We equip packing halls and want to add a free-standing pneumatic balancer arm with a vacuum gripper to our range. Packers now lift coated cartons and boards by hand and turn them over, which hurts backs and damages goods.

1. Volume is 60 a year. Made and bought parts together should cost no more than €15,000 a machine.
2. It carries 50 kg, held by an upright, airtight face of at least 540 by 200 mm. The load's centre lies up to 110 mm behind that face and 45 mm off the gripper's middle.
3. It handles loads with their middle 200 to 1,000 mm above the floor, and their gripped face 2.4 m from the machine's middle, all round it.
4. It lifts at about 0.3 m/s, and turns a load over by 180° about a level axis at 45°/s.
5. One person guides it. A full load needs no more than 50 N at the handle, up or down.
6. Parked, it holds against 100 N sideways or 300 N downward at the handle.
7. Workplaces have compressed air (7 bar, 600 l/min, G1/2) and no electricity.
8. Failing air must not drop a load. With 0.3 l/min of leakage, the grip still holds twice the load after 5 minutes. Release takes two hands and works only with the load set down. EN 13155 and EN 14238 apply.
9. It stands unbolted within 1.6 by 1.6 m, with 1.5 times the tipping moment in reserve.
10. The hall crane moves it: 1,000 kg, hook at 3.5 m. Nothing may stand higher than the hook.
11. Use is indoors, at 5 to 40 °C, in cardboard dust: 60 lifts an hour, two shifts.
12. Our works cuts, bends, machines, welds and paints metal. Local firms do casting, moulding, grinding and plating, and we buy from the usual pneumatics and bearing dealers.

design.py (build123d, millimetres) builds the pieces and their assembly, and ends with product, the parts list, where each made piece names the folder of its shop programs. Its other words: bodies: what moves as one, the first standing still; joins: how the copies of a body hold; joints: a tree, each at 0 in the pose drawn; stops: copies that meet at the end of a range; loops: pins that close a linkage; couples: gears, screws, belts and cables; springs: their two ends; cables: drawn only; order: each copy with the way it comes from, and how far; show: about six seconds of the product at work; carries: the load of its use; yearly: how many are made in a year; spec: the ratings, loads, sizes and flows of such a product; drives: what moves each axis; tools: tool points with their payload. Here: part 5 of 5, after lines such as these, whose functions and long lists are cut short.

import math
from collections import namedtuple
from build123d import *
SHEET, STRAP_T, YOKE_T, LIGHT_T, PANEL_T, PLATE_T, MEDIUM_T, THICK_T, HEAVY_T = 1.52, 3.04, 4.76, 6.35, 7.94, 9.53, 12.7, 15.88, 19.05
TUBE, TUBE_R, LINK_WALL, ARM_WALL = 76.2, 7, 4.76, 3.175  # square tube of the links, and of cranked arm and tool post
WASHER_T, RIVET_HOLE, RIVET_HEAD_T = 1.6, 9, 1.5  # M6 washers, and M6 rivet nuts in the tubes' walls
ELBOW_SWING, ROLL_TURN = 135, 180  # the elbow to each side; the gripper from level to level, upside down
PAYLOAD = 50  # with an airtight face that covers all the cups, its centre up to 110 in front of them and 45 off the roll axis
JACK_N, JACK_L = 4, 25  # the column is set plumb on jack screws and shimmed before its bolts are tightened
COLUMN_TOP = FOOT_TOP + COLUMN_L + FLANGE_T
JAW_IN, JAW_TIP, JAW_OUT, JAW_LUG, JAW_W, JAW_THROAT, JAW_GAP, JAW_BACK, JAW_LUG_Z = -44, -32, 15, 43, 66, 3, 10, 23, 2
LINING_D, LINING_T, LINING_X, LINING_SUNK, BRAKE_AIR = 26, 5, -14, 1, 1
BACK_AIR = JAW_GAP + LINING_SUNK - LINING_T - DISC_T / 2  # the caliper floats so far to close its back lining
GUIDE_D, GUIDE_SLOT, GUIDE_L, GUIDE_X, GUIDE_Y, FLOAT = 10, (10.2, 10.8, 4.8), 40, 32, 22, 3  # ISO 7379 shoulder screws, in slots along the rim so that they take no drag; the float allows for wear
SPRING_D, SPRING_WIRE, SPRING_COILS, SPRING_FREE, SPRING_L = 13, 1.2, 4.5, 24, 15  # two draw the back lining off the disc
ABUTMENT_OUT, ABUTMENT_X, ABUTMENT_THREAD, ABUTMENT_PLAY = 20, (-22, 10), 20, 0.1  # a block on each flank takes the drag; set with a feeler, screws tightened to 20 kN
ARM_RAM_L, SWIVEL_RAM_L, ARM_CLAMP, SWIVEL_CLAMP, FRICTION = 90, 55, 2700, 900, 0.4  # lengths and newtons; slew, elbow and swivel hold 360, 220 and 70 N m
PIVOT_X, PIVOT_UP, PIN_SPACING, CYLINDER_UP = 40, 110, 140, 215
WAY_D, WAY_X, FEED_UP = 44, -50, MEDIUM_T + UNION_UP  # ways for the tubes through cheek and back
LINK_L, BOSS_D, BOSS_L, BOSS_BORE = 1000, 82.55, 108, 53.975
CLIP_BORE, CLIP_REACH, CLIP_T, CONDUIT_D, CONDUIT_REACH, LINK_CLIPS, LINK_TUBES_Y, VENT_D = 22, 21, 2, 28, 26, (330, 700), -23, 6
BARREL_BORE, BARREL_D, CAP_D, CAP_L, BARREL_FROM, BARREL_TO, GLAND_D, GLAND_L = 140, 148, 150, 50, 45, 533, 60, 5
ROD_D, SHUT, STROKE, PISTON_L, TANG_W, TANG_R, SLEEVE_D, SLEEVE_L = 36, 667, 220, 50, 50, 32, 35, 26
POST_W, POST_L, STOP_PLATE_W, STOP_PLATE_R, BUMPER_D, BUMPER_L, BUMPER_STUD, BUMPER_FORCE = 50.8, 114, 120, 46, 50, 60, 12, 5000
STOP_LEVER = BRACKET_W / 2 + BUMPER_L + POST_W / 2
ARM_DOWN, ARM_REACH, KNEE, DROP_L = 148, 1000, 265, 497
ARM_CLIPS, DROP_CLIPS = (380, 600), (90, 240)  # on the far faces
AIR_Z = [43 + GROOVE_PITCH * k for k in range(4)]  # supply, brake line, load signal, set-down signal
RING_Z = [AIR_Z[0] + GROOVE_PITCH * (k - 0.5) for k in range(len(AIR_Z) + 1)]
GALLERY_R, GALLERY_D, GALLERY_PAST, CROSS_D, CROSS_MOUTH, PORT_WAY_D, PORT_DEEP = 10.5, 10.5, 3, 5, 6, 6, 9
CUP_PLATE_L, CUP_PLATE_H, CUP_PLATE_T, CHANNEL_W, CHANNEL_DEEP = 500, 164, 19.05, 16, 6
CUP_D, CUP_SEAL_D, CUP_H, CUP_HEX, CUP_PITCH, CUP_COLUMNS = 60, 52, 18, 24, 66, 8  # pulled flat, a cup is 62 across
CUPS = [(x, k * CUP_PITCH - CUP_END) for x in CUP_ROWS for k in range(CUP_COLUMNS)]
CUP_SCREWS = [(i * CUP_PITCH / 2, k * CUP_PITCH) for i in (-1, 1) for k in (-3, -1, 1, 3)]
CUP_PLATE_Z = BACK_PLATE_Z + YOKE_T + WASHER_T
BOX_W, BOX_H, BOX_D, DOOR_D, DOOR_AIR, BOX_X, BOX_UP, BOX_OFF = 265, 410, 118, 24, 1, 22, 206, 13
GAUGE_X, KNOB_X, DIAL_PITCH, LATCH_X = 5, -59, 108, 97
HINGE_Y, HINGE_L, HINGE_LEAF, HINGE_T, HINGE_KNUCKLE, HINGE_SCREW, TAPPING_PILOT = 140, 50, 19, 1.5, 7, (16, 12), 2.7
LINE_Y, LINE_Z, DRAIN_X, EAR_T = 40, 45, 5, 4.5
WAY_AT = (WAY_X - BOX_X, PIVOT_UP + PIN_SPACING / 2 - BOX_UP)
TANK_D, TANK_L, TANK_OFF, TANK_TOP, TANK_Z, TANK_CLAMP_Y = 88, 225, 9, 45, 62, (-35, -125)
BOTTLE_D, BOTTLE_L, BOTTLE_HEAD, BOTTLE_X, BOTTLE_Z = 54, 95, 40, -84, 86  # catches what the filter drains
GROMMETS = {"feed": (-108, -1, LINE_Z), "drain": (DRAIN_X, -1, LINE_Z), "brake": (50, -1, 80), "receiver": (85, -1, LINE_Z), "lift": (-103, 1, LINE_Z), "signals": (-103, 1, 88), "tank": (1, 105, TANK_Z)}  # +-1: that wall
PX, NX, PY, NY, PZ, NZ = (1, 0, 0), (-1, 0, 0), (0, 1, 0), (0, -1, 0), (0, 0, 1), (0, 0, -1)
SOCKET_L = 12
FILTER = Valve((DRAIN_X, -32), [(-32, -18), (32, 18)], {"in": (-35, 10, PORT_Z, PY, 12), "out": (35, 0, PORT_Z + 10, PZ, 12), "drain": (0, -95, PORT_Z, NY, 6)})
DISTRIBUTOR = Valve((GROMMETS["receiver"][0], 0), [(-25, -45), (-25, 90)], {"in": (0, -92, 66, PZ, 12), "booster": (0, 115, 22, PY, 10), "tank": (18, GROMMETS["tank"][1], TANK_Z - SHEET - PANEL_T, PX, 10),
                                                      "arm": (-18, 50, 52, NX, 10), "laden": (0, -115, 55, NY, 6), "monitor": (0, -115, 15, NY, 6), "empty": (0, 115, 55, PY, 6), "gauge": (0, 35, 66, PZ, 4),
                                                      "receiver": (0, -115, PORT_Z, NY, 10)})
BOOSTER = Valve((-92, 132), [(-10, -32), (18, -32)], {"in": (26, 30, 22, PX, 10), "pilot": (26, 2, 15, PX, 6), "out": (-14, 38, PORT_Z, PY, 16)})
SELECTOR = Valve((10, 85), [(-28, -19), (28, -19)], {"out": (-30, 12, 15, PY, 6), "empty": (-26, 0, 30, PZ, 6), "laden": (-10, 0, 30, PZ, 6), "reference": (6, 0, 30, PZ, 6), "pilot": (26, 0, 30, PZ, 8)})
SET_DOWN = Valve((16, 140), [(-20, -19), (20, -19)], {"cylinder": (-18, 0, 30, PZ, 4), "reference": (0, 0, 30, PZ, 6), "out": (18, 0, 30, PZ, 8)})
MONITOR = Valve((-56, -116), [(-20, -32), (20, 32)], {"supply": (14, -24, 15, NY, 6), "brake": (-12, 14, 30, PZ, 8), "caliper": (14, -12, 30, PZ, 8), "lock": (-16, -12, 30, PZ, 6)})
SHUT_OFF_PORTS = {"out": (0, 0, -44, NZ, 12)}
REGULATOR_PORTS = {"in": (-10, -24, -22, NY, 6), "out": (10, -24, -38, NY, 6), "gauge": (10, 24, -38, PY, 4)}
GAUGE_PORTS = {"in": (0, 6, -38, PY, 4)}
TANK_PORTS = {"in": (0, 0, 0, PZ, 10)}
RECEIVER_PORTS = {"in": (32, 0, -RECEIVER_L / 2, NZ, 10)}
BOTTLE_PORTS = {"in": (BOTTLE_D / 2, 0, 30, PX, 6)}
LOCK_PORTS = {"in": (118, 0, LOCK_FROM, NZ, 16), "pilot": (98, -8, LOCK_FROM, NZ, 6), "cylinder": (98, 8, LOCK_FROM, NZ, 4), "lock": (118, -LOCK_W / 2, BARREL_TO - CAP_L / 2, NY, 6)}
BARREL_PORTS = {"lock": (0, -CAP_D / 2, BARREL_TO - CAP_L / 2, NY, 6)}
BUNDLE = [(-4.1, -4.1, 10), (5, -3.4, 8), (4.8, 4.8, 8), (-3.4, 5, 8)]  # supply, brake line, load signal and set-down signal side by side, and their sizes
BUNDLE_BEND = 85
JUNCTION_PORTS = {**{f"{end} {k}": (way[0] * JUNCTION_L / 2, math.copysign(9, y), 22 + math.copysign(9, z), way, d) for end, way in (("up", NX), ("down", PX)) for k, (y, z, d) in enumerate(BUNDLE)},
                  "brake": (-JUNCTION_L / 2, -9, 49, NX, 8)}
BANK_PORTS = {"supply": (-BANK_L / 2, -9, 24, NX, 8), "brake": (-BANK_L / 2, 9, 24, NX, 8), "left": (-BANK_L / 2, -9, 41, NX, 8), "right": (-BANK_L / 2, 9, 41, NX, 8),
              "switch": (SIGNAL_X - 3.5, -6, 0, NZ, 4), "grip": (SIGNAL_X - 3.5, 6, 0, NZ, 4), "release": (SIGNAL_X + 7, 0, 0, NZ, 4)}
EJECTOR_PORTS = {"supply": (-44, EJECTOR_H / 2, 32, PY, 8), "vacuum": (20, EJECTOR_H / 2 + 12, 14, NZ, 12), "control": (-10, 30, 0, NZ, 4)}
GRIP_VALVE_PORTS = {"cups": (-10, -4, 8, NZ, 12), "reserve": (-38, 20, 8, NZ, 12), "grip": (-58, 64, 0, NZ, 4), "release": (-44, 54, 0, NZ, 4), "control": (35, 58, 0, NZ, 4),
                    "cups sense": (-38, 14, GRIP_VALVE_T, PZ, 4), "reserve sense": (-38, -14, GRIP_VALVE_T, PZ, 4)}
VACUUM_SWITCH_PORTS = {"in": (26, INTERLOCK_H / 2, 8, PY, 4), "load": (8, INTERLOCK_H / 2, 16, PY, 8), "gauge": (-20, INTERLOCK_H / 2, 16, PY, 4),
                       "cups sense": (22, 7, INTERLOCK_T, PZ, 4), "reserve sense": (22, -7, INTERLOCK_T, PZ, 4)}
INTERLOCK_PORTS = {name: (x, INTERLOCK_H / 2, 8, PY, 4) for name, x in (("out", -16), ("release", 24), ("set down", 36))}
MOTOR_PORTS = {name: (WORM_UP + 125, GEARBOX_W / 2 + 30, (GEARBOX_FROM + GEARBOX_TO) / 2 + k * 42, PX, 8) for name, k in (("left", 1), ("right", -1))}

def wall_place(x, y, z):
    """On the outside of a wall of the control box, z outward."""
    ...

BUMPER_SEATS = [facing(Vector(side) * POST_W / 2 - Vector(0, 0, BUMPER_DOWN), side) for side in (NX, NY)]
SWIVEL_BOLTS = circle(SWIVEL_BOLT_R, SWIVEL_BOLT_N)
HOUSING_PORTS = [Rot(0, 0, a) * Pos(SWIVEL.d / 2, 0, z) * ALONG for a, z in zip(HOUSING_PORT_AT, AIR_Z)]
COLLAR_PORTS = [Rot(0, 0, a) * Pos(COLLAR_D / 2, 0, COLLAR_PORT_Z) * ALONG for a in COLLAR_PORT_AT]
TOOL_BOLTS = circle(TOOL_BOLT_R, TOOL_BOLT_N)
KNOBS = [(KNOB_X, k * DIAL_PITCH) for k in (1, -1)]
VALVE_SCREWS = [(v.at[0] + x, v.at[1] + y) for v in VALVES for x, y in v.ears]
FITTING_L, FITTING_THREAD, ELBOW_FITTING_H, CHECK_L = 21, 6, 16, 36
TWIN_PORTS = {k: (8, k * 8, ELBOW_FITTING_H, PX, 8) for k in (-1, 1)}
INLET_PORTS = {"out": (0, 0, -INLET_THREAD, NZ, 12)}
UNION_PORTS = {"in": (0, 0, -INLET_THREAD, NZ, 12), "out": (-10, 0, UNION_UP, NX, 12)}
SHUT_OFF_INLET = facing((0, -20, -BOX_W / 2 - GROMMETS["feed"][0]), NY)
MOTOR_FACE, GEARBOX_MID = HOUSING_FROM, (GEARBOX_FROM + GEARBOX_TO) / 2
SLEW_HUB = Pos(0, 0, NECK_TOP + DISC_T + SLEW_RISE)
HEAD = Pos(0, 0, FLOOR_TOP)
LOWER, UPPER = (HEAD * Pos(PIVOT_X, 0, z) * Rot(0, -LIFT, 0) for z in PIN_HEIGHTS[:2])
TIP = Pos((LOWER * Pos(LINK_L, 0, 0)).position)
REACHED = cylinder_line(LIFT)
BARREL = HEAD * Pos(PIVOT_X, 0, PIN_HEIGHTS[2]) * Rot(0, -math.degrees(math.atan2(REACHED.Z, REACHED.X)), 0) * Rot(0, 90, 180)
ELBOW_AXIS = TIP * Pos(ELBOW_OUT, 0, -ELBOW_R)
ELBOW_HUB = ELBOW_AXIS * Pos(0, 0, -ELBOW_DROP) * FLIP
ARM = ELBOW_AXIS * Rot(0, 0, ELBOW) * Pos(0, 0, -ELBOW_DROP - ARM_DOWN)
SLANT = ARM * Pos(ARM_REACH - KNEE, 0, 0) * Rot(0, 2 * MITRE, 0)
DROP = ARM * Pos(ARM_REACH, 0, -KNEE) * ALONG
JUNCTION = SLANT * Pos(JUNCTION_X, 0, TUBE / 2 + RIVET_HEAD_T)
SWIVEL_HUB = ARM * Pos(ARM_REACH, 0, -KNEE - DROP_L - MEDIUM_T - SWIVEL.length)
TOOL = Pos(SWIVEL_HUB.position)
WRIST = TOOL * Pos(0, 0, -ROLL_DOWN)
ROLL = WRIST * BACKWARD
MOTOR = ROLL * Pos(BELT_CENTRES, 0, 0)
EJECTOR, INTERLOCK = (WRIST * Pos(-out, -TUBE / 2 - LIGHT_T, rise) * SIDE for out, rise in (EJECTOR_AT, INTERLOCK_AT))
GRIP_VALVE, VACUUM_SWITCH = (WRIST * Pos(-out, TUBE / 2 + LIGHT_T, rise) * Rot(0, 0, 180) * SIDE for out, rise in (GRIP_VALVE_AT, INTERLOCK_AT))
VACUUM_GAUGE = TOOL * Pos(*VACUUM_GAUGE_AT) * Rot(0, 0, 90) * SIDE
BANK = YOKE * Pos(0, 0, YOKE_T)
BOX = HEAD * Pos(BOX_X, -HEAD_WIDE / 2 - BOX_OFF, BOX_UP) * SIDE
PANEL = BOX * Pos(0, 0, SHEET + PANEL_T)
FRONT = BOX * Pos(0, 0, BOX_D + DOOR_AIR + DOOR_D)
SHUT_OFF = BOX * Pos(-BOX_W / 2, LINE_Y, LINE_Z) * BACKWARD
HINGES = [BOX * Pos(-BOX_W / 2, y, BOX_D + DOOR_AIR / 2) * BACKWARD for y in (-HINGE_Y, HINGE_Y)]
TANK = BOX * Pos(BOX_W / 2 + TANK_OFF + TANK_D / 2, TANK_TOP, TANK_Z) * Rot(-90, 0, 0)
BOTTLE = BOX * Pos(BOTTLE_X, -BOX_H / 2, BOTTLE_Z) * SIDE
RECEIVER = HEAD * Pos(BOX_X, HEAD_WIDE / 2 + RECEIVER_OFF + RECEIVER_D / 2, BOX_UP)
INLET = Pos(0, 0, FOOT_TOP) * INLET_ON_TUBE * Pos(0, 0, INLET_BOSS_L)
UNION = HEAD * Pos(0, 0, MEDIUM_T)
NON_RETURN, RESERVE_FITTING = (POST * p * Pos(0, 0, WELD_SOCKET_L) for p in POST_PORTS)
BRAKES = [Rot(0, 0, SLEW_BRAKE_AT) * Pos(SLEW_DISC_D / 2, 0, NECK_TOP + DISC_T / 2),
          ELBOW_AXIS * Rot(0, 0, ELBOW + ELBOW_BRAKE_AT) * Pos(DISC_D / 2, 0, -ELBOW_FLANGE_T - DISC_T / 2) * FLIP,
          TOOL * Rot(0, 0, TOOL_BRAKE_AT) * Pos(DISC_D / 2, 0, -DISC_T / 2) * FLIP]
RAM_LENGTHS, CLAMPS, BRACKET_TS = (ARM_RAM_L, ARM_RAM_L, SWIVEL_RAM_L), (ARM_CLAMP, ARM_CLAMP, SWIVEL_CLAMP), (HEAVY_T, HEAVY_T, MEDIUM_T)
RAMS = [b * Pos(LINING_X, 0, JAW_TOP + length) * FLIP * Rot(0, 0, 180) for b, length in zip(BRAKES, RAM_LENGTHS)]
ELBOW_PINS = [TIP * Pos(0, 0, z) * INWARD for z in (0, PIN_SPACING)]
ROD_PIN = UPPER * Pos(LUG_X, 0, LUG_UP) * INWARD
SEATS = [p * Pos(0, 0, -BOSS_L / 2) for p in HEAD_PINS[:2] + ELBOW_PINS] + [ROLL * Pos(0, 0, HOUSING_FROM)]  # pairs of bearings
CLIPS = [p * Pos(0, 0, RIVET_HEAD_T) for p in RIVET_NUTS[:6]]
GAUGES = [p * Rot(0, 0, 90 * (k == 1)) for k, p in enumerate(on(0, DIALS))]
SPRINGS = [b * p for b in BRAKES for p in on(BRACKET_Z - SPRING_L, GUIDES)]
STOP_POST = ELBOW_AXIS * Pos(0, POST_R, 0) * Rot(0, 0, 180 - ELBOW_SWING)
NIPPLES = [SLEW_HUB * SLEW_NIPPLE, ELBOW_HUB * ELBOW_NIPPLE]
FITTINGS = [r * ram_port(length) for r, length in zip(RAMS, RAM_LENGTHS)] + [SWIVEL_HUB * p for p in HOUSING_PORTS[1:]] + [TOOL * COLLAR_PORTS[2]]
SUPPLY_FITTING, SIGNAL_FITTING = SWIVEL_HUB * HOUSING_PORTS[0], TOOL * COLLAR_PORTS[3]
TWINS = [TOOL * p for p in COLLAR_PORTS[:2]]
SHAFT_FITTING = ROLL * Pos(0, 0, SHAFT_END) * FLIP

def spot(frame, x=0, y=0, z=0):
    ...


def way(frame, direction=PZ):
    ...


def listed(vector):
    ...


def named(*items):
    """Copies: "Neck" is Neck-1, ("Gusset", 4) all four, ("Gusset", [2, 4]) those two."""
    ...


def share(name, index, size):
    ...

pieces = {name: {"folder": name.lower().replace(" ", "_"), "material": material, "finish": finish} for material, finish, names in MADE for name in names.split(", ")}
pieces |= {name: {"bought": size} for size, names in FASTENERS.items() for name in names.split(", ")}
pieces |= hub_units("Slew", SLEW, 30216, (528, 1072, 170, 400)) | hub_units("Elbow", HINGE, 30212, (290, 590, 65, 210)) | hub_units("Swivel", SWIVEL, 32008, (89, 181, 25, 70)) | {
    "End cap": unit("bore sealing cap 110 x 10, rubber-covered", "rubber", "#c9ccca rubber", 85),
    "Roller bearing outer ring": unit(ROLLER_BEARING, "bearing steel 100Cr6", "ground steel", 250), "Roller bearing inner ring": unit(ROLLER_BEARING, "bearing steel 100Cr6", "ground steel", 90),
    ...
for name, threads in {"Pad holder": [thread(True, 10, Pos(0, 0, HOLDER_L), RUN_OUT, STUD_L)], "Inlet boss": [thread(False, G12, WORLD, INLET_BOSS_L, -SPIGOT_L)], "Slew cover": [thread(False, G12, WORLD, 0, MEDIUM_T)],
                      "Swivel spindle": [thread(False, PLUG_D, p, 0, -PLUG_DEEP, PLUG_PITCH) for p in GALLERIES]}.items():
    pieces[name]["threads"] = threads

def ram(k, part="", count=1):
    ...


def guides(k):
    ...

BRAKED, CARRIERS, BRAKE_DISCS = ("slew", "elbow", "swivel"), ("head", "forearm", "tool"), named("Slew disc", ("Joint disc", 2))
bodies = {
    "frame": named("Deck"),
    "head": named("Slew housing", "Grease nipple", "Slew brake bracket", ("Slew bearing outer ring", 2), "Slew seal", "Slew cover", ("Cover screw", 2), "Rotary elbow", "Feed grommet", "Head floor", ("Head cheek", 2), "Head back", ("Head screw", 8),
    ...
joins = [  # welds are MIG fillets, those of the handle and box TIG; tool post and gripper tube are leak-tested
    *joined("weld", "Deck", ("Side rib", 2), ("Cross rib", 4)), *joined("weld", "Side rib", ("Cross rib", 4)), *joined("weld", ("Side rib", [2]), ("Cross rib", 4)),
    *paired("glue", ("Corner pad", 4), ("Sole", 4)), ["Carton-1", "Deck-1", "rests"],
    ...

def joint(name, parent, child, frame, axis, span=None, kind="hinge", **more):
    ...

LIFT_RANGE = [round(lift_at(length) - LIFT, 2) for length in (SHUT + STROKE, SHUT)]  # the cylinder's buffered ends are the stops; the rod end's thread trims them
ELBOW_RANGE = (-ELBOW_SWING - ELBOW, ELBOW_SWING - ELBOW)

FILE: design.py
joints = [
    joint("slew", "frame", "head", SLEW_HUB, PZ, holds_by="hand"),
    joint("lift", "head", "upper link", UPPER, NY, LIFT_RANGE),
    joint("lower pivot", "head", "lower link", LOWER, NY),
    joint("levelling", "upper link", "elbow bracket", ELBOW_PINS[1], NY),
    joint("cylinder pivot", "head", "barrel", BARREL, NY),
    joint("stroke", "barrel", "piston rod", BARREL * Pos(0, 0, BARREL_TO), way(BARREL), (SHUT - REACHED.length, SHUT + STROKE - REACHED.length), "slide"),
    joint("elbow", "elbow bracket", "forearm", ELBOW_HUB, PZ, ELBOW_RANGE, holds_by="hand"),
    joint("swivel", "forearm", "tool", TOOL, PZ, holds_by="hand"),
    joint("roll", "tool", "gripper", SEATS[4], NX, (0, ROLL_TURN)),
    joint("roll motor", "tool", "motor shaft", MOTOR * Pos(0, 0, MOTOR_FACE), NX),
    *[joint(f"{name} float", body, f"{name} caliper", brake * Pos(GUIDE_X, 0, JAW_LUG_Z + GUIDE_L / 2), way(brake), (0, BACK_AIR), "slide") for name, body, brake in zip(BRAKED, CARRIERS, BRAKES)],
    *[joint(f"{name} brake", f"{name} caliper", f"{name} brake pad", seat * Pos(0, 0, length), way(seat), (0, BRAKE_AIR), "slide") for name, seat, length in zip(BRAKED, RAMS, RAM_LENGTHS)],
    joint("shut-off", "head", "valve lever", SHUT_OFF * Pos(0, 0, 20), NX, (0, 90), holds_by=named("Shut-off valve", "Valve lever")),
    joint("latch", "door", "latch tongue", FRONT * Pos(LATCH_X, 0), NY, (0, 90), holds_by=named("Latch", "Latch tongue")),
    joint("door", "head", "door", HINGES[0] * Pos(0, 0, HINGE_KNUCKLE / 2), NZ, (0, 168), holds_by="hand", after={"latch": 90})]


# Air tubes
def port(body, frame, ports, name, lead):
    """A tube's end in a push-in port, and the corner at which it leaves the port's line."""
    x, y, z, direction, _ = ports[name]
    return [(body, spot(frame, x, y, z) + way(frame, direction) * (SOCKET_L + out)) for out in (2 - SOCKET_L, 0, lead)]


def fitting(body, frame, lead, length=FITTING_L):
    return [(body, spot(frame, z=length + out)) for out in (5 - FITTING_L, 0, lead)]


def valve(unit, name, lead):
    return port("head", PANEL * Pos(*unit.at), unit.ports, name, lead)


def grip_valve(name, lead):
    return port("tool", GRIP_VALVE, GRIP_VALVE_PORTS, name, lead)


def vacuum_switch(name, lead):
    return port("tool", VACUUM_SWITCH, VACUUM_SWITCH_PORTS, name, lead)


def regulator(k, name, lead):
    return port("door", FRONT * Pos(*KNOBS[k]), REGULATOR_PORTS, name, lead)


def gauge(k, lead):
    return port("door", FRONT * GAUGES[k], GAUGE_PORTS, "in", lead)


def via(body, frame, *points):
    return [(body, spot(frame, *p)) for p in points]


def beside(path, k):
    """The k-th of the four tubes that share a path, which begins at the junction."""
    legs = [(b - a).normalized() for (_, a), (_, b) in zip(path, path[1:])]
    across = way(JUNCTION, PY)
    shift, out = across * BUNDLE[k][0] + (way(JUNCTION) - legs[0] * way(JUNCTION).dot(legs[0])).normalized() * BUNDLE[k][1], []
    for (body, p), before, after in zip(path, legs[:1] + legs, legs + legs[-1:]):
        mitre = before + after
        out.append((body, p + shift - before * (shift.dot(mitre) / before.dot(mitre))))
        shift -= mitre * (2 * shift.dot(mitre) / mitre.dot(mitre))
    return out


def tube(d, start, between, end, widest=None):
    """Black polyurethane tube: straights between the corners, and the widest bends that fit, up to twelve diameters or this radius."""
    path = start + between + end[::-1]
    path = [b for a, b in zip([None] + path, path) if a is None or (b[1] - a[1]).length > 0.5]
    legs = [b - a for (_, a), (_, b) in zip(path, path[1:])]
    turns = [0] + [math.tan(math.radians(a.get_angle(b)) / 2) for a, b in zip(legs, legs[1:])] + [0]
    fits = [leg.length / max(a + b, 1e-6) for leg, a, b in zip(legs, turns, turns[1:])]
    points = [(*path[0], legs[0])]
    for k in range(1, len(path) - 1):
        (body, p), before, after = path[k], legs[k - 1].normalized(), legs[k].normalized()
        if turns[k] > 0.01:
            r = min(fits[k - 1], fits[k], widest or 12 * d)
            points += [(body, p - before * r * turns[k], before), (body, p + after * r * turns[k], after)]
    points.append((*path[-1], legs[-1]))
    points = [a for a, b in zip(points, points[1:] + [None]) if b is None or (a[1] - b[1]).length > 2]
    return {"d": d, "finish": "black rubber", "through": [[body, listed(p), listed(heading.normalized())] for body, p, heading in points]}


RUN, LINK_RUN = (TUBE / 2 + RIVET_HEAD_T + CLIP_T + d / 2 for d in (CLIP_BORE, CONDUIT_D + 0.4))  # the tubes' height over the arm's and the link's axis
ALONG_ARM = (via("head", BOX, (*WAY_AT, 0)) + via("head", HEAD, (WAY_X, 50, PIVOT_UP + PIN_SPACING / 2), (PIVOT_X, 50, PIVOT_UP + PIN_SPACING / 2))  # bowed, to pay out as the links go down
             + via("lower link", LOWER, (130, 50, LINK_RUN), (270, LINK_TUBES_Y, LINK_RUN), (LINK_L - 170, LINK_TUBES_Y, LINK_RUN))
             + via("elbow bracket", TIP, (-28, LINK_TUBES_Y, 70), (60, LINK_TUBES_Y, 50), (130, -205, 12), (250, -205, -48))  # looped, to wrap round the elbow
             + via("forearm", ELBOW_AXIS, (165, -110, -110), (188, -5, -172), (178, 130, -140))
             + via("forearm", ARM, (290, 0, RUN + 8), (ARM_CLIPS[0] - 35, 0, RUN), (ARM_REACH - KNEE + 31, 0, RUN)))
DOWN_ARM = via("forearm", DROP, (-31, 0, RUN), (DROP_CLIPS[-1] + 70, 0, RUN)) + via("forearm", TOOL, (170, 5, 150))
FEED_X, _, FEED_Z = GROMMETS["feed"]
BRAKE_X, _, BRAKE_Z = GROMMETS["brake"]
BOTTOM, TOP = -BOX_H / 2, BOX_H / 2


def lifted(k, height):
    """A tube along the arm, from where it turns in the box, so far from the back wall."""
    path = beside(ALONG_ARM[::-1], k)[::-1]
    return [("head", path[0][1] + way(BOX) * height)] + path[1:]


def along_arm(k, start, between, height):
    return tube(BUNDLE[k][2], start, between + lifted(k, height), port("forearm", JUNCTION, JUNCTION_PORTS, f"up {k}", 30), BUNDLE_BEND)


def to_cylinder(k):
    """The two thin tubes that leave the box beside the lift hose."""
    x, _, z = GROMMETS["signals"]
    return via("head", BOX, (x + 4 * k, TOP - 25, z), (x + 4 * k, TOP + 75, z)) + via("head", HEAD, (-105 + 8 * k, -228 - 4 * k, 610))


# The arm runs on air alone: one supply, 7 bar, 600 l/min. Its circuit:
#   feed: inlet - riser in the column - rotary elbow - check valve - shut-off valve - filter-regulator - distributor, with the supply gauge, the reservoir and the receiver (8 l in all).
#     Locked off, the shut-off valve vents both vessels and all lines; only the cylinder's air stays shut in, until its bleed valve is opened
#   balance: distributor - no-load and load regulators (4.3 and 5.9 bar) with their gauges - selector valve - booster - anti-fall valve - rod side of the lift cylinder
#   along the arm and through the swivel: supply and set-down signal to the tool; brake line and load signal back
#   brakes: the handle's brake switch fills the brake line, which lifts the three calipers and the rod lock and opens the anti-fall valve. Without air, springs hold all four axes
#   stop: the latching red button on the handle vents the brake line and cuts the roll motor's air; the grip stays
#   vacuum: ejector - filter - non-return valve - reserve in the tool post - grip valve - roll shaft - gripper tube - cups. The ejector keeps the reserve between -75 and -80 kPa, and rests in between
#   grip: both green buttons shift the grip valve, which stays there without air. The first vacuum switch senses the cups' side of it, and gives the load signal at -60 kPa, within 2 s.
#     It can do so only with all 24 cups sealed: an open cup or a porous face gives no lift, and a load that tears off takes the signal with it. At -60 kPa the cups hold three times the payload by friction
#   failing vacuum: the gauge at the handle reads the cups' side. The second switch sounds the whistle while the reserve is short of -55 kPa; at -45 (2.3 times the payload) the load signal ends and the load sinks
#   release: both shrouded buttons take the load signal away, and the load sinks through the speed limiter. While it hangs, or the arm is locked, the cylinder keeps the laden pressure.
#     Only on a support does that fall to the no-load pressure; the set-down valve then opens the release interlock, and the buttons' air shifts the grip valve back, which vents the cups
#   supply failure: the check valve shuts, and the monitor whistles from 6.2 bar down. At 5.4 bar the selector falls back and any load sinks (4 s for the whole lift); 24 s later, or 4.2 s if the ejector
#     runs, the monitor shuts off the brake line at 4.5 bar and vents the lift's lock. With the arm locked, the air locked off or a tube off, the non-return valve keeps 4.4 l of vacuum on the cups:
#   roll: two lines from the handle to the air motor, which stalls at the stops
cables = [
    tube(12, port("frame", INLET, INLET_PORTS, "out", 45), via("frame", Pos(0, 0, COLUMN_TOP), (0, -45, -340), (0, 55, -340), (0, 40, -90), (0, 0, 20)), port("frame", UNION, UNION_PORTS, "in", 100)),  # looped, to be drawn up and plugged in
    tube(12, port("head", UNION, UNION_PORTS, "out", 98), via("head", HEAD, (-168, 0, FEED_UP), (-160, -70, -110)) + via("head", BOX, (FEED_X, BOTTOM - 110, FEED_Z)), fitting("head", SHUT_OFF * SHUT_OFF_INLET, 10, CHECK_L)),
    tube(12, port("head", SHUT_OFF, SHUT_OFF_PORTS, "out", 46.5), [], valve(FILTER, "in", 5)),
    tube(12, valve(FILTER, "out", 59), [], valve(DISTRIBUTOR, "in", 38.5)),
    tube(6, valve(FILTER, "drain", 10), via("head", BOX, (DRAIN_X, BOTTOM - 175, LINE_Z), (-20, BOTTOM - 175, BOTTLE_Z)), port("head", BOTTLE, BOTTLE_PORTS, "in", 25)),
    tube(10, valve(DISTRIBUTOR, "tank", 10), [], port("head", TANK, TANK_PORTS, "in", GROMMETS["tank"][1] - TANK_TOP - SOCKET_L)),
    tube(10, valve(DISTRIBUTOR, "receiver", 160), via("head", SLEW_HUB, (112, -30, 120), (105, 70, 120)), port("head", RECEIVER, RECEIVER_PORTS, "in", 70)),
    tube(6, valve(DISTRIBUTOR, "monitor", 50), [], valve(MONITOR, "supply", 25)),
    # the tubes to the door pass the hinges in loops, so that it opens fully
    tube(4, valve(DISTRIBUTOR, "gauge", 28), via("head", BOX, (-20, 48, 114), (-120, 48, 112)), gauge(1, 107)),
    tube(6, valve(DISTRIBUTOR, "laden", 56), via("head", BOX, (-118, -183, 62), (-118, -183, 121)), regulator(1, "in", 39)),
    tube(6, valve(DISTRIBUTOR, "empty", 62), via("head", BOX, (-60, 190, 110), (-122, 175, 121), (-122, 30, 121)), regulator(0, "in", 42)),
    *[tube(4, regulator(k, "gauge", 26), [], gauge(2 * k, 44)) for k in range(2)],
    tube(6, regulator(0, "out", 55), via("head", BOX, (-114, 17, 98), (-114, 70, 76)), valve(SELECTOR, "empty", 24)),
    tube(6, regulator(1, "out", 24), via("head", BOX, (-118, -168, 100), (-118, -10, 96), (-20, 20, 90)), valve(SELECTOR, "laden", 36)),
    tube(6, valve(SELECTOR, "reference", 24), [], valve(SET_DOWN, "reference", 24)),
    tube(6, valve(SELECTOR, "out", 25), [], valve(BOOSTER, "pilot", 2)),
    tube(10, valve(DISTRIBUTOR, "booster", 35), [], valve(BOOSTER, "in", 10)),
    tube(16, valve(BOOSTER, "out", 55), via("head", HEAD, (-135, -215, 628)) + via("barrel", BARREL, (118, 0, 200)), port("barrel", BARREL, LOCK_PORTS, "in", 5)),
    tube(6, valve(MONITOR, "lock", 26), via("head", BOX, (-103, -95, 80), (-103, 100, 88)) + to_cylinder(-1), port("barrel", BARREL, LOCK_PORTS, "pilot", 110)),
    tube(6, port("barrel", BARREL, LOCK_PORTS, "lock", 70), [], port("barrel", BARREL, BARREL_PORTS, "lock", 25)),
    tube(4, valve(SET_DOWN, "cylinder", 32), via("head", BOX, (-70, 160, 86)) + to_cylinder(1), port("barrel", BARREL, LOCK_PORTS, "cylinder", 110)),
    tube(8, valve(MONITOR, "caliper", 28), via("head", BOX, (BRAKE_X, -150, BRAKE_Z), (BRAKE_X, BOTTOM - 40, BRAKE_Z)) + via("head", SLEW_HUB, (105, -105, 50), (128, 40, 54)), fitting("slew caliper", FITTINGS[0], 70)),
    along_arm(0, valve(DISTRIBUTOR, "arm", 79), [], 60),
    along_arm(1, valve(MONITOR, "brake", 28), [], 74),
    along_arm(2, valve(SELECTOR, "pilot", 52), via("head", BOX, (10, 40, 84), (-30, -46, 106)), 70),
    along_arm(3, valve(SET_DOWN, "out", 24), via("head", BOX, (26, 110, 86), (-52, 48, 66)), 64),
    tube(CONDUIT_D, ALONG_ARM[2:-3], [], [("forearm", 0.4 * ALONG_ARM[-4][1] + 0.6 * ALONG_ARM[-3][1])], BUNDLE_BEND),  # corrugated conduit round these four, from the head to the forearm
    tube(8, port("forearm", JUNCTION, JUNCTION_PORTS, "brake", 40), via("forearm", ARM, (ARM_REACH - KNEE + 36, -12, RUN + 26), (340, -12, RUN + 26), (260, 28, RUN + 19), (160, -10, RUN + 18)), fitting("elbow caliper", FITTINGS[1], 40)),
    *[tube(BUNDLE[k][2], port("forearm", JUNCTION, JUNCTION_PORTS, f"down {k}", 25), beside(DOWN_ARM, k), fitting("forearm", place, 60 - 3 * k), BUNDLE_BEND) for k, place in enumerate([SUPPLY_FITTING, *FITTINGS[3:6]])],
    tube(8, port("tool", TWINS[0], TWIN_PORTS, -1, 32), via("tool", TOOL, (-190, -85, -125), (-335, -90, -270), (-325, -92, -430), (-220, -80, -485)), port("tool", EJECTOR, EJECTOR_PORTS, "supply", 30)),
    tube(8, port("tool", TWINS[0], TWIN_PORTS, 1, 72), via("tool", TOOL, (60, -55, -124)), port("tool", BANK, BANK_PORTS, "supply", 75)),
    tube(8, vacuum_switch("load", 66), via("tool", WRIST, (-215, 92, 92), (-296, 98, 230)) + via("tool", TOOL, (-305, 100, -290), (-190, 118, -125), (-95, 125, -45)), fitting("tool", FITTINGS[6], 35)),
    tube(8, port("tool", BANK, BANK_PORTS, "brake", 60), [], port("tool", TWINS[1], TWIN_PORTS, 1, 50)),
    tube(8, port("tool", TWINS[1], TWIN_PORTS, -1, 28), [], fitting("swivel caliper", FITTINGS[2], 42)),
    *[tube(4, port("tool", BANK, BANK_PORTS, name, 15), via("tool", TOOL, (2 * x + 30, -54, -412 - 1.4 * x), (x, -41, -440), (x, -41, -540)) + via("tool", WRIST, *across), end)
      for name, x, across, end in (("switch", -1, [(-54, -54, 73), (-54, 20, 72)], vacuum_switch("in", 56)), ("grip", 5, [(-12, -62, 76), (-62, -50, 65)], grip_valve("grip", 32)),
                                   ("release", 11, [], port("tool", INTERLOCK, INTERLOCK_PORTS, "release", 20)))],
    tube(4, fitting("tool", SIGNAL_FITTING, 20), via("tool", TOOL, (-95, -10, -70), (-20, -56, -130), (-9, -56, -400), (-9, -41, -440), (-9, -41, -520), (12, -62, -560)), port("tool", INTERLOCK, INTERLOCK_PORTS, "set down", 25)),
    tube(4, port("tool", INTERLOCK, INTERLOCK_PORTS, "out", 42), [], grip_valve("release", 45), 14),
    tube(4, port("tool", EJECTOR, EJECTOR_PORTS, "control", 14), [], grip_valve("control", 14)),
    *[tube(4, grip_valve(name, 20), [], vacuum_switch(name, 30)) for name in ("cups sense", "reserve sense")],
    tube(4, vacuum_switch("gauge", 50), [], port("tool", VACUUM_GAUGE * Rot(0, 0, 180), GAUGE_PORTS, "in", 200)),
    tube(8, port("tool", BANK, BANK_PORTS, "left", 85), via("tool", TOOL, (60, 60, -84), (-130, 52, -80), (-320, 70, -225)), port("tool", MOTOR, MOTOR_PORTS, "left", 40)),
    tube(8, port("tool", BANK, BANK_PORTS, "right", 70), via("tool", TOOL, (60, 72, -98), (-130, 64, -96), (-310, 78, -235)), port("tool", MOTOR, MOTOR_PORTS, "right", 60)),
    tube(12, port("tool", EJECTOR, EJECTOR_PORTS, "vacuum", TUBE / 2 + LIGHT_T + 2), [], fitting("tool", NON_RETURN, 2, CHECK_L)),
    *[tube(12, grip_valve(name, TUBE / 2 + LIGHT_T - 4), [], fitting(body, place, 2)) for name, body, place in (("reserve", "tool", RESERVE_FITTING), ("cups", "gripper", SHAFT_FITTING))]]


# Order of assembly
def put(direction, travel, *items):
    return {"put": named(*items), "from": listed(direction), "travel": travel}


def first(*items):
    return {"put": named(*items)}


def group(name, direction, travel, *steps):
    return [{"group": name, "steps": list(steps)}, {"put": ["@" + name], "from": listed(direction), "travel": travel}]


def taper(name, k, direction):
    return put(direction, 80, (f"{name} bearing outer ring", [k]), (f"{name} bearing inner ring", [k]))


def bearing_pair(k, direction):
    direction = Vector(direction)
    rings = [(("Roller bearing outer ring", [2 * k + n]), ("Roller bearing inner ring", [2 * k + n])) for n in (1, 2)]
    return [put(-direction, 30, *rings[0]), put(direction, 110, ("Inner spacer", [k + 1])), put(direction, 30, *rings[1])]


def pin_steps(name, number, k, spacer, pair):
    return [put(NY, 80, (spacer, [2 * pair + 1])), put(PY, 80, (spacer, [2 * pair + 2])), put(NY, 220, (name, [number])), put(PY, 20, ("Pin cap", [k + 1])), put(PY, 40, ("Pin screw", [k + 1]))]


def caliper_steps(k):
    out, along, n = way(BRAKES[k], PX), way(BRAKES[k]), [k + 1]
    return [*group(f"caliper {k + 1}", out, 90, first(("Caliper body", n)), put(along, 60, ("Brake lining", n)), put(along, 20, share("Caliper spring", k, 2))), put(-along, 60, share("Caliper guide screw", k, 2)),
            put(out, 60, share("Caliper abutment", k, 2)), put(along, 40, share("Abutment screw", k, 4)),
            *group(f"brake cylinder {k + 1}", along, 55, first(ram(k), ram(k, " rod")), put(-along, 30, ("Pad holder", n)), put(-along, 20, ("Brake lining", [k + 4]))),
            put(along, RAM_LENGTHS[k] + 15, ram(k, " screw", 4)), put(way(FITTINGS[k]), 15, ("Push-in fitting", n))]


def clip_steps(clips, k):
    return [put(way(CLIPS[2 * k]), 40, item) for item in (share("Rivet nut", k, 2), clips, share("Clip screw", k, 2))]


ALONG_LINK = way(LOWER, PX)
order = [
    first("Deck"), put(NZ, 50, ("Side rib", 2)), put(NZ, 50, ("Cross rib", 4)), put(NZ, 40, ("Corner pad", 4)), put(NZ, 50, ("Pad screw", 8)), put(NZ, 20, ("Sole", 4)),
    *group("column", PZ, 50, first("Foot plate"), put(PZ, 50, "Column tube"), put(NY, 20, "Inlet boss"), put(PZ, 50, ("Gusset", 4)), put(PZ, 50, "Column flange")),
    put(PZ, 30, ("Jack screw", JACK_N)), put(PZ, 20, ("Foot washer", 8)), put(PZ, 50, ("Foot bolt", 8)), put(NY, 40, "Air inlet"),
    *group("neck", PZ, 50, first("Neck flange"), put(PZ, 30, "Neck")), put(PZ, 50, ("Neck screw", 8)),
    put(PZ, 30, "Slew disc"), put(PZ, 40, "Slew spindle"), put(PZ, 260, ("Slew spindle screw", 8)),
    *group("slew housing", PZ, 260, first("Slew housing"), put(way(BRAKES[0], PX), 30, "Slew brake bracket"), taper("Slew", 1, NZ), put(NZ, 30, "Slew seal")),
    taper("Slew", 2, PZ), put(PZ, 60, "Slew nut"), put(way(NIPPLES[0]), 10, "Grease nipple"), *caliper_steps(0),
    *group("head", PZ, 50, first("Head floor"), put(PZ, 30, ("Head cheek", 2)), put(NX, 30, "Head back")), put(PZ, 620, ("Head screw", 8)),
    *group("slew cover", PZ, 620, first("Slew cover"), put(PZ, 40, "Rotary elbow")), put(PZ, 620, ("Cover screw", 2)), put(NX, 20, "Feed grommet"),
    *group("lower link", ALONG_LINK, 200, first("Lower link"), put(-ALONG_LINK, 60, "Link boss"), put(ALONG_LINK, 60, ("Link boss", [3])), *bearing_pair(0, PY), *bearing_pair(2, PY), *clip_steps(("Conduit clip", 2), 0)),
    *pin_steps("Head pin", 1, 0, "Head spacer", 0),
    *group("upper link", PZ, 400, first("Upper link"), put(-ALONG_LINK, 60, ("Link boss", [2])), put(ALONG_LINK, 60, ("Link boss", [4])), put(NY, 20, "Rod lug"), put(PY, 20, ("Rod lug", [2])), *bearing_pair(1, PY), *bearing_pair(3, PY)),
    *pin_steps("Head pin", 2, 1, "Head spacer", 1),
    *group("elbow bracket", PX, 150, first("Elbow floor"), put(NY, 30, "Elbow cheek"), put(PY, 30, ("Elbow cheek", [2])), put(PY, 30, "Stop plate"), put(NZ, 20, "Stop post"),
           put(NZ, 30, "Elbow spindle"), put(PZ, 200, ("Elbow spindle screw", 6)),
           put(NZ, 200, "Joint disc"), put(NZ, 200, ("Disc screw", 6)), *[put(way(STOP_POST * p), 15, ("Stop bumper", [k + 1])) for k, p in enumerate(BUMPER_SEATS)]),
    *pin_steps("Elbow pin", 1, 3, "Thin spacer", 0), *pin_steps("Elbow pin", 2, 4, "Thin spacer", 1),
    *group("cylinder", PZ, 250, first("Lift cylinder", "Lift cylinder rod"), put(NY, 60, "Eye sleeve"), put(PY, 60, ("Eye sleeve", [2])), put(way(BARREL, PX), 20, "Breather"), put(way(BARREL), 70, "Jam nut"), put(way(BARREL), 60, "Rod end", "Rod end ball"),
           put(way(BARREL, PX), 30, "Anti-fall valve"), put(way(BARREL, PX), 110, ("Anti-fall valve screw", 2)), put(way(BARREL, PX), 15, "Bleed valve")),
    *pin_steps("Head pin", 3, 2, "Cylinder spacer", 0), *pin_steps("Rod pin", 1, 5, "Rod spacer", 0), put(PY, 30, "Air receiver"), put(PY, 30, ("Receiver screw", 4)),
    *group("cranked arm", NZ, 200, first("Forearm tube"), put(way(ARM, NX), 50, "Elbow housing"), put(way(BRAKES[1], PX), 30, "Elbow brake bracket"), put(way(SLANT, PX), 50, "Knee tube"), put(NZ, 50, "Drop tube"),
           put(NZ, 30, "Drop flange"), taper("Elbow", 1, PZ), put(PZ, 30, "Elbow seal"), put(way(NIPPLES[1]), 10, ("Grease nipple", [2])), *clip_steps(("Tube clip", 2), 1), *clip_steps(("Tube clip", [3, 4]), 2),
           put(way(JUNCTION), 20, share("Rivet nut", 3, 2)), put(way(JUNCTION), 30, "Tube junction"), put(way(JUNCTION), 80, "Knee hood"), put(way(JUNCTION), 90, ("Hood screw", 2))),
    taper("Elbow", 2, NZ), put(NZ, 60, "Elbow nut"), put(NZ, 20, "End cap"), *caliper_steps(1),
    *group("swivel", NZ, 40, first("Swivel housing"), put(PZ, 80, ("O-ring", len(RING_Z))), taper("Swivel", 1, NZ), put(NZ, 30, "Swivel seal"), put(NZ, 20, ("Joint disc", [2])), put(NZ, 30, share("Disc screw", 1, 6)),
           *group("swivel spindle", NZ, 145, first("Swivel spindle"), put(NZ, 20, ("Gallery plug", len(AIR_Z)))), taper("Swivel", 2, PZ), put(PZ, 30, "Swivel nut")),
    *[{"put": [f"Swivel screw-{k + 1}"], "path": [[0, 0, 35], listed(way(SWIVEL_HUB * p, PX) * 120)]} for k, p in enumerate(SWIVEL_BOLTS)],
    *[put(way(FITTINGS[k]), 15, ("Push-in fitting", [k + 1])) for k in range(3, 7)], *[put(way(twin), 15, ("Twin elbow fitting", [k + 1])) for k, twin in enumerate(TWINS)],
    put(way(SUPPLY_FITTING), 15, "Supply fitting"), put(way(SIGNAL_FITTING), 15, "Signal fitting"),
    *group("tool frame", NZ, 40, first("Tool post"), put(PZ, 40, "Post cap"), put(NZ, 40, ("Post cap", [2])), put(NX, 20, ("Weld socket", 2), "Strap boss"), put(PX, 20, ("Strap boss", [2])), put(PY, 20, "Gauge plate"),
           put(PZ, 30, "Post flange"), put(NY, 30, "Side plate"), put(PY, 30, ("Side plate", [2])), put(NZ, 30, "Post plug"), put(NX, 15, "Vacuum non-return valve", "Reserve fitting")),
    *[{"put": [f"Tool screw-{k + 1}"], "path": [[0, 0, -35], listed(way(p, PX) * 120)]} for k, p in enumerate(TOOL_BOLTS)], *caliper_steps(2),
    *group("roll unit", PZ, 120, first("Roll housing"), put(NX, 20, "Roll stop pin"), put(PX, 30, ("Roller bearing outer ring", [9]), ("Roller bearing inner ring", [9])), put(NX, 110, "Roll spacer"),
           put(NX, 30, "Ball bearing outer ring", "Ball bearing inner ring"), put(PX, 30, "Motor plate"), put(PX, 30, ("Motor plate screw", 4)),
           put(NX, 80, "Roll gearbox", "Roll gearbox cap", "Roll air motor", "Roll motor shaft"), put(PX, 20, ("Motor washer", 4)), put(PX, 30, ("Motor screw", 4)),
           *group("gripper", NX, 200, first("Roll shaft"), put(NX, 30, "Gripper tube"), put(NX, 30, "Back plate"), put(NX, 20, "Gasket"),
                  put(NX, 20, ("Gasket washer", len(CUP_SCREWS))), put(NX, 30, "Cup plate"), put(PX, 30, ("Cup plate screw", len(CUP_SCREWS)))),
           put(PX, 80, "Pulley spacer"), put(PZ, 15, "Parallel key"), put(PX, 60, "Roll pulley"), put(PX, 30, "Roll nut"), put(PX, 20, "Vacuum fitting"),
           {"put": named("Toothed belt"), "in_place": "wound"},  # hung slack round the flanged pulley; the plain one slides into it
           put(PX, 40, "Motor pulley"), put(PX, 20, "Pulley washer"), put(PX, 30, "Pulley screw"),
           put(PX, 70, ("Guard sleeve", 2)), put(PX, 80, "Belt guard"), put(PX, 80, ("Guard screw", 2)), put(PX, 20, "Guide grip")),
    put(NY, 30, ("Housing screw", 4)), put(PY, 30, share("Housing screw", 1, 4)), *[put(NX, 20, ("Cup stem", [k + 1]), ("Suction cup", [k + 1])) for k in range(len(CUPS))],
    put(NY, 40, "Ejector", "Vacuum filter", "Silencer"), put(NY, 60, ("Ejector screw", 2)), put(NY, 30, "Release interlock"), put(NY, 40, ("Interlock screw", 2)),
    put(PY, 30, "Grip valve", "Vacuum switch"), put(PY, 50, ("Grip valve screw", 2), ("Vacuum switch screw", 2)), put(PY, 15, "Vacuum whistle"),
    put(PX, 60, "Vacuum gauge", "Vacuum gauge dial", "Vacuum gauge pointer"), put(NX, 60, ("Gauge nut", [4])),
    put(NY, 80, "Tube strap"), put(NX, 20, "Strap screw"), put(PX, 20, ("Strap screw", [2])),
    *group("handle", PX, 40, first("Stem"), put(NX, 20, "Stem plate"), put(PX, 20, "Yoke"), put(PX, 40, "Handle loop"),
           put(PX, 120, "Button valve bank", ("Grip button", 2), ("Release button", 2), "Stop button", ("Selector switch", 2)), put(PX, 100, "Fascia"), put(PX, 70, ("Fascia screw", 4))),
    put(NX, 20, "Clamp back"), put(NX, 110, ("Clamp screw", 4)),

    *group("control box", NY, 60, first("Box shell"), put(NY, 30, "Latch keeper"), put(PY, 20, ("Box sleeve", 4)), *[put(way(BOX * wall_place(*p)), 15, ("Grommet", [k + 1])) for k, p in enumerate(GROMMETS.values())],
           *group("reservoir", PX, 30, first("Air reservoir"), put(NZ, 200, ("Reservoir clamp", 2))), put(NX, 20, ("Reservoir screw", 2)),
           *group("valve plate", NY, 140, first("Mounting plate"), put(NY, 30, "Filter-regulator", "Distributor", "Booster", "Selector valve", "Set-down valve", "Supply monitor"), put(NY, 80, ("Valve screw", len(VALVE_SCREWS)))),
           {"group": "shut-off", "steps": [first("Shut-off valve"), put(NZ, 15, "Supply check valve")]}, {"put": ["@shut-off"], "path": [[34, 0, 0], [0, -120, 0]]},
           put(NX, 40, "Ring nut"), put(NX, 30, "Valve lever"), put(NZ, 20, "Condensate bottle"), put(PZ, 12, ("Ring nut", [3]))),
    put(NY, 140, ("Box screw", 4)), put(NY, 160, "Sleeve grommet"),
    {"group": "door", "steps": [first("Door"), *[put(NY, 60, ("Gauge", [k]), ("Gauge dial", [k]), ("Gauge pointer", [k])) for k in (1, 2, 3)], put(PY, 60, ("Gauge nut", 3)),
                                put(PY, 60, ("Precision regulator", 2)), put(NY, 50, ("Regulator nut", 2)), put(PY, 40, "Latch", "Latch tongue"), put(NY, 20, ("Ring nut", [2]))]},
    {"put": ["@door"], "path": [[-14, 0, 0], [0, -80, 0]]}, *[put(NX, 20, ("Box hinge leaf", [k]), ("Door hinge leaf", [k])) for k in (1, 2)], put(NX, 20, ("Hinge screw", 8)), put(PZ, 50, "Carton")]

PULL = math.pi / 4 * (BARREL_BORE ** 2 - ROD_D ** 2) * CYLINDER_UP / 1e4  # N m a bar, links level
product = {
    "name": "Pneumatic balancer arm with vacuum gripper",
    "yearly": 60,
    "pieces": pieces,
    "bodies": bodies,
    "joins": joins,
    "joints": joints,
    "loops": [{"between": ["lower link", "elbow bracket"], "at": listed(TIP.position), "axis": NY}, {"between": ["piston rod", "upper link"], "at": listed(ROD_PIN.position), "axis": NY}],
    "couples": [{"follows": "roll motor", "drive": "roll", "between": ["Motor pulley-1", "Roll pulley-1"], "belt": "Toothed belt-1"}],
    "springs": [{"copy": spring, "from": [CARRIERS[k // 2], listed(spot(seat, z=SPRING_L))], "to": [f"{BRAKED[k // 2]} caliper", listed(seat.position)]}
                for k, (spring, seat) in enumerate(zip(named(("Caliper spring", len(SPRINGS))), SPRINGS))],
    "stops": [*[{"joint": "lift", "at": at, "between": ["Lift cylinder rod-1", "Lift cylinder-1"]} for at in LIFT_RANGE],
              *[{"joint": "elbow", "at": at, "between": ["Elbow brake bracket-1", bumper]} for at, bumper in zip(ELBOW_RANGE, named(("Stop bumper", 2)))],
              *[{"joint": "roll", "at": at, "between": ["Roll shaft-1", "Roll stop pin-1"]} for at in (0, ROLL_TURN)],
              *[{"joint": f"{name} {motion}", "at": round(at, 2), "between": pair} for k, (name, disc) in enumerate(zip(BRAKED, BRAKE_DISCS)) for motion, at, pair in (
                  ("brake", BRAKE_AIR, [f"Brake lining-{k + 4}", disc]), ("float", BACK_AIR, [f"Brake lining-{k + 1}", disc]), ("float", 0, [f"Caliper body-{k + 1}", guides(k)[0]]))]],
    "drives": [{"joint": "lift", "by": ["Lift cylinder-1", "Lift cylinder rod-1"], "rated": round(6.3 * PULL, -1), "peak": round(7 * PULL, -1), "speed": 17, "brake": True},  # its rod lock
               {"joint": "roll", "by": ["Roll gearbox-1", "Roll motor shaft-1"], "rated": 25, "peak": 30, "speed": 45, "brake": True},
               *[{"joint": f"{name} brake", "by": named(ram(k), ram(k, " rod")), "rated": force, "peak": force, "speed": 50} for k, (name, force) in enumerate(zip(BRAKED, CLAMPS))]],
    "tools": [{"on": "Cup plate-1", "at": listed(spot(ROLL, z=CUP_PLATE_Z + CUP_PLATE_T + CUP_HEX + CUP_H)), "payload_kg": PAYLOAD}],
    "carries": [{"on": ["Cup plate-1"], "newtons": round(PAYLOAD * 9.81)}],
    "cables": cables,
    "order": order,
    "show": [{"move": {"slew": 153, "lift": -30, "elbow": 27, "swivel": 0}, "seconds": 1.6},
             {"move": {"lift": -46.8}, "seconds": 0.6},
             {"move": {"slew": 148.9, "elbow": 42.1, "swivel": -11}, "seconds": 0.5},
             {"move": {"slew": 153, "lift": -12, "elbow": 20, "swivel": 7}, "seconds": 0.8},
             {"move": {"slew": -35, "lift": -25, "elbow": -45, "swivel": 170, "roll": 90}, "seconds": 1.9},
             {"move": {"slew": 0, "lift": 0, "elbow": 0, "swivel": 0, "roll": 0}, "seconds": 1.2}],
    "spec": {"grams": 705000,
             "work": [{"drive": "stroke", "by": "fluid", "out": "lift", "travel": 60, "newtons": round(PAYLOAD * 9.81 * LINK_L), "rated": 9050}],  # the payload at the links' tips, on top of the arm's own weight
             "loads": [{"joint": "elbow", "newton_metres": round(BUMPER_FORCE * STOP_LEVER / 1000, -1)},
                       *[{"on": f"Caliper abutment-{2 * k + 2}", "newtons": 2 * FRICTION * force, "way": listed(way(brake, PY)), "at": listed(spot(brake, LINING_X, JAW_W / 2 + ABUTMENT_PLAY))}
                         for k, (brake, force) in enumerate(zip(BRAKES, CLAMPS))]],  # each brake's drag
             "mates": [["Inlet boss-1", "G1/2"]],
             "flows": [{"of": "air", "bar": 7, "in": listed(spot(SWIVEL_HUB * a, z=-PORT_DEEP)), "out": listed(spot(TOOL * b, z=-PORT_DEEP)), "bore": 3.5} for a, b in zip(HOUSING_PORTS, COLLAR_PORTS)]}}
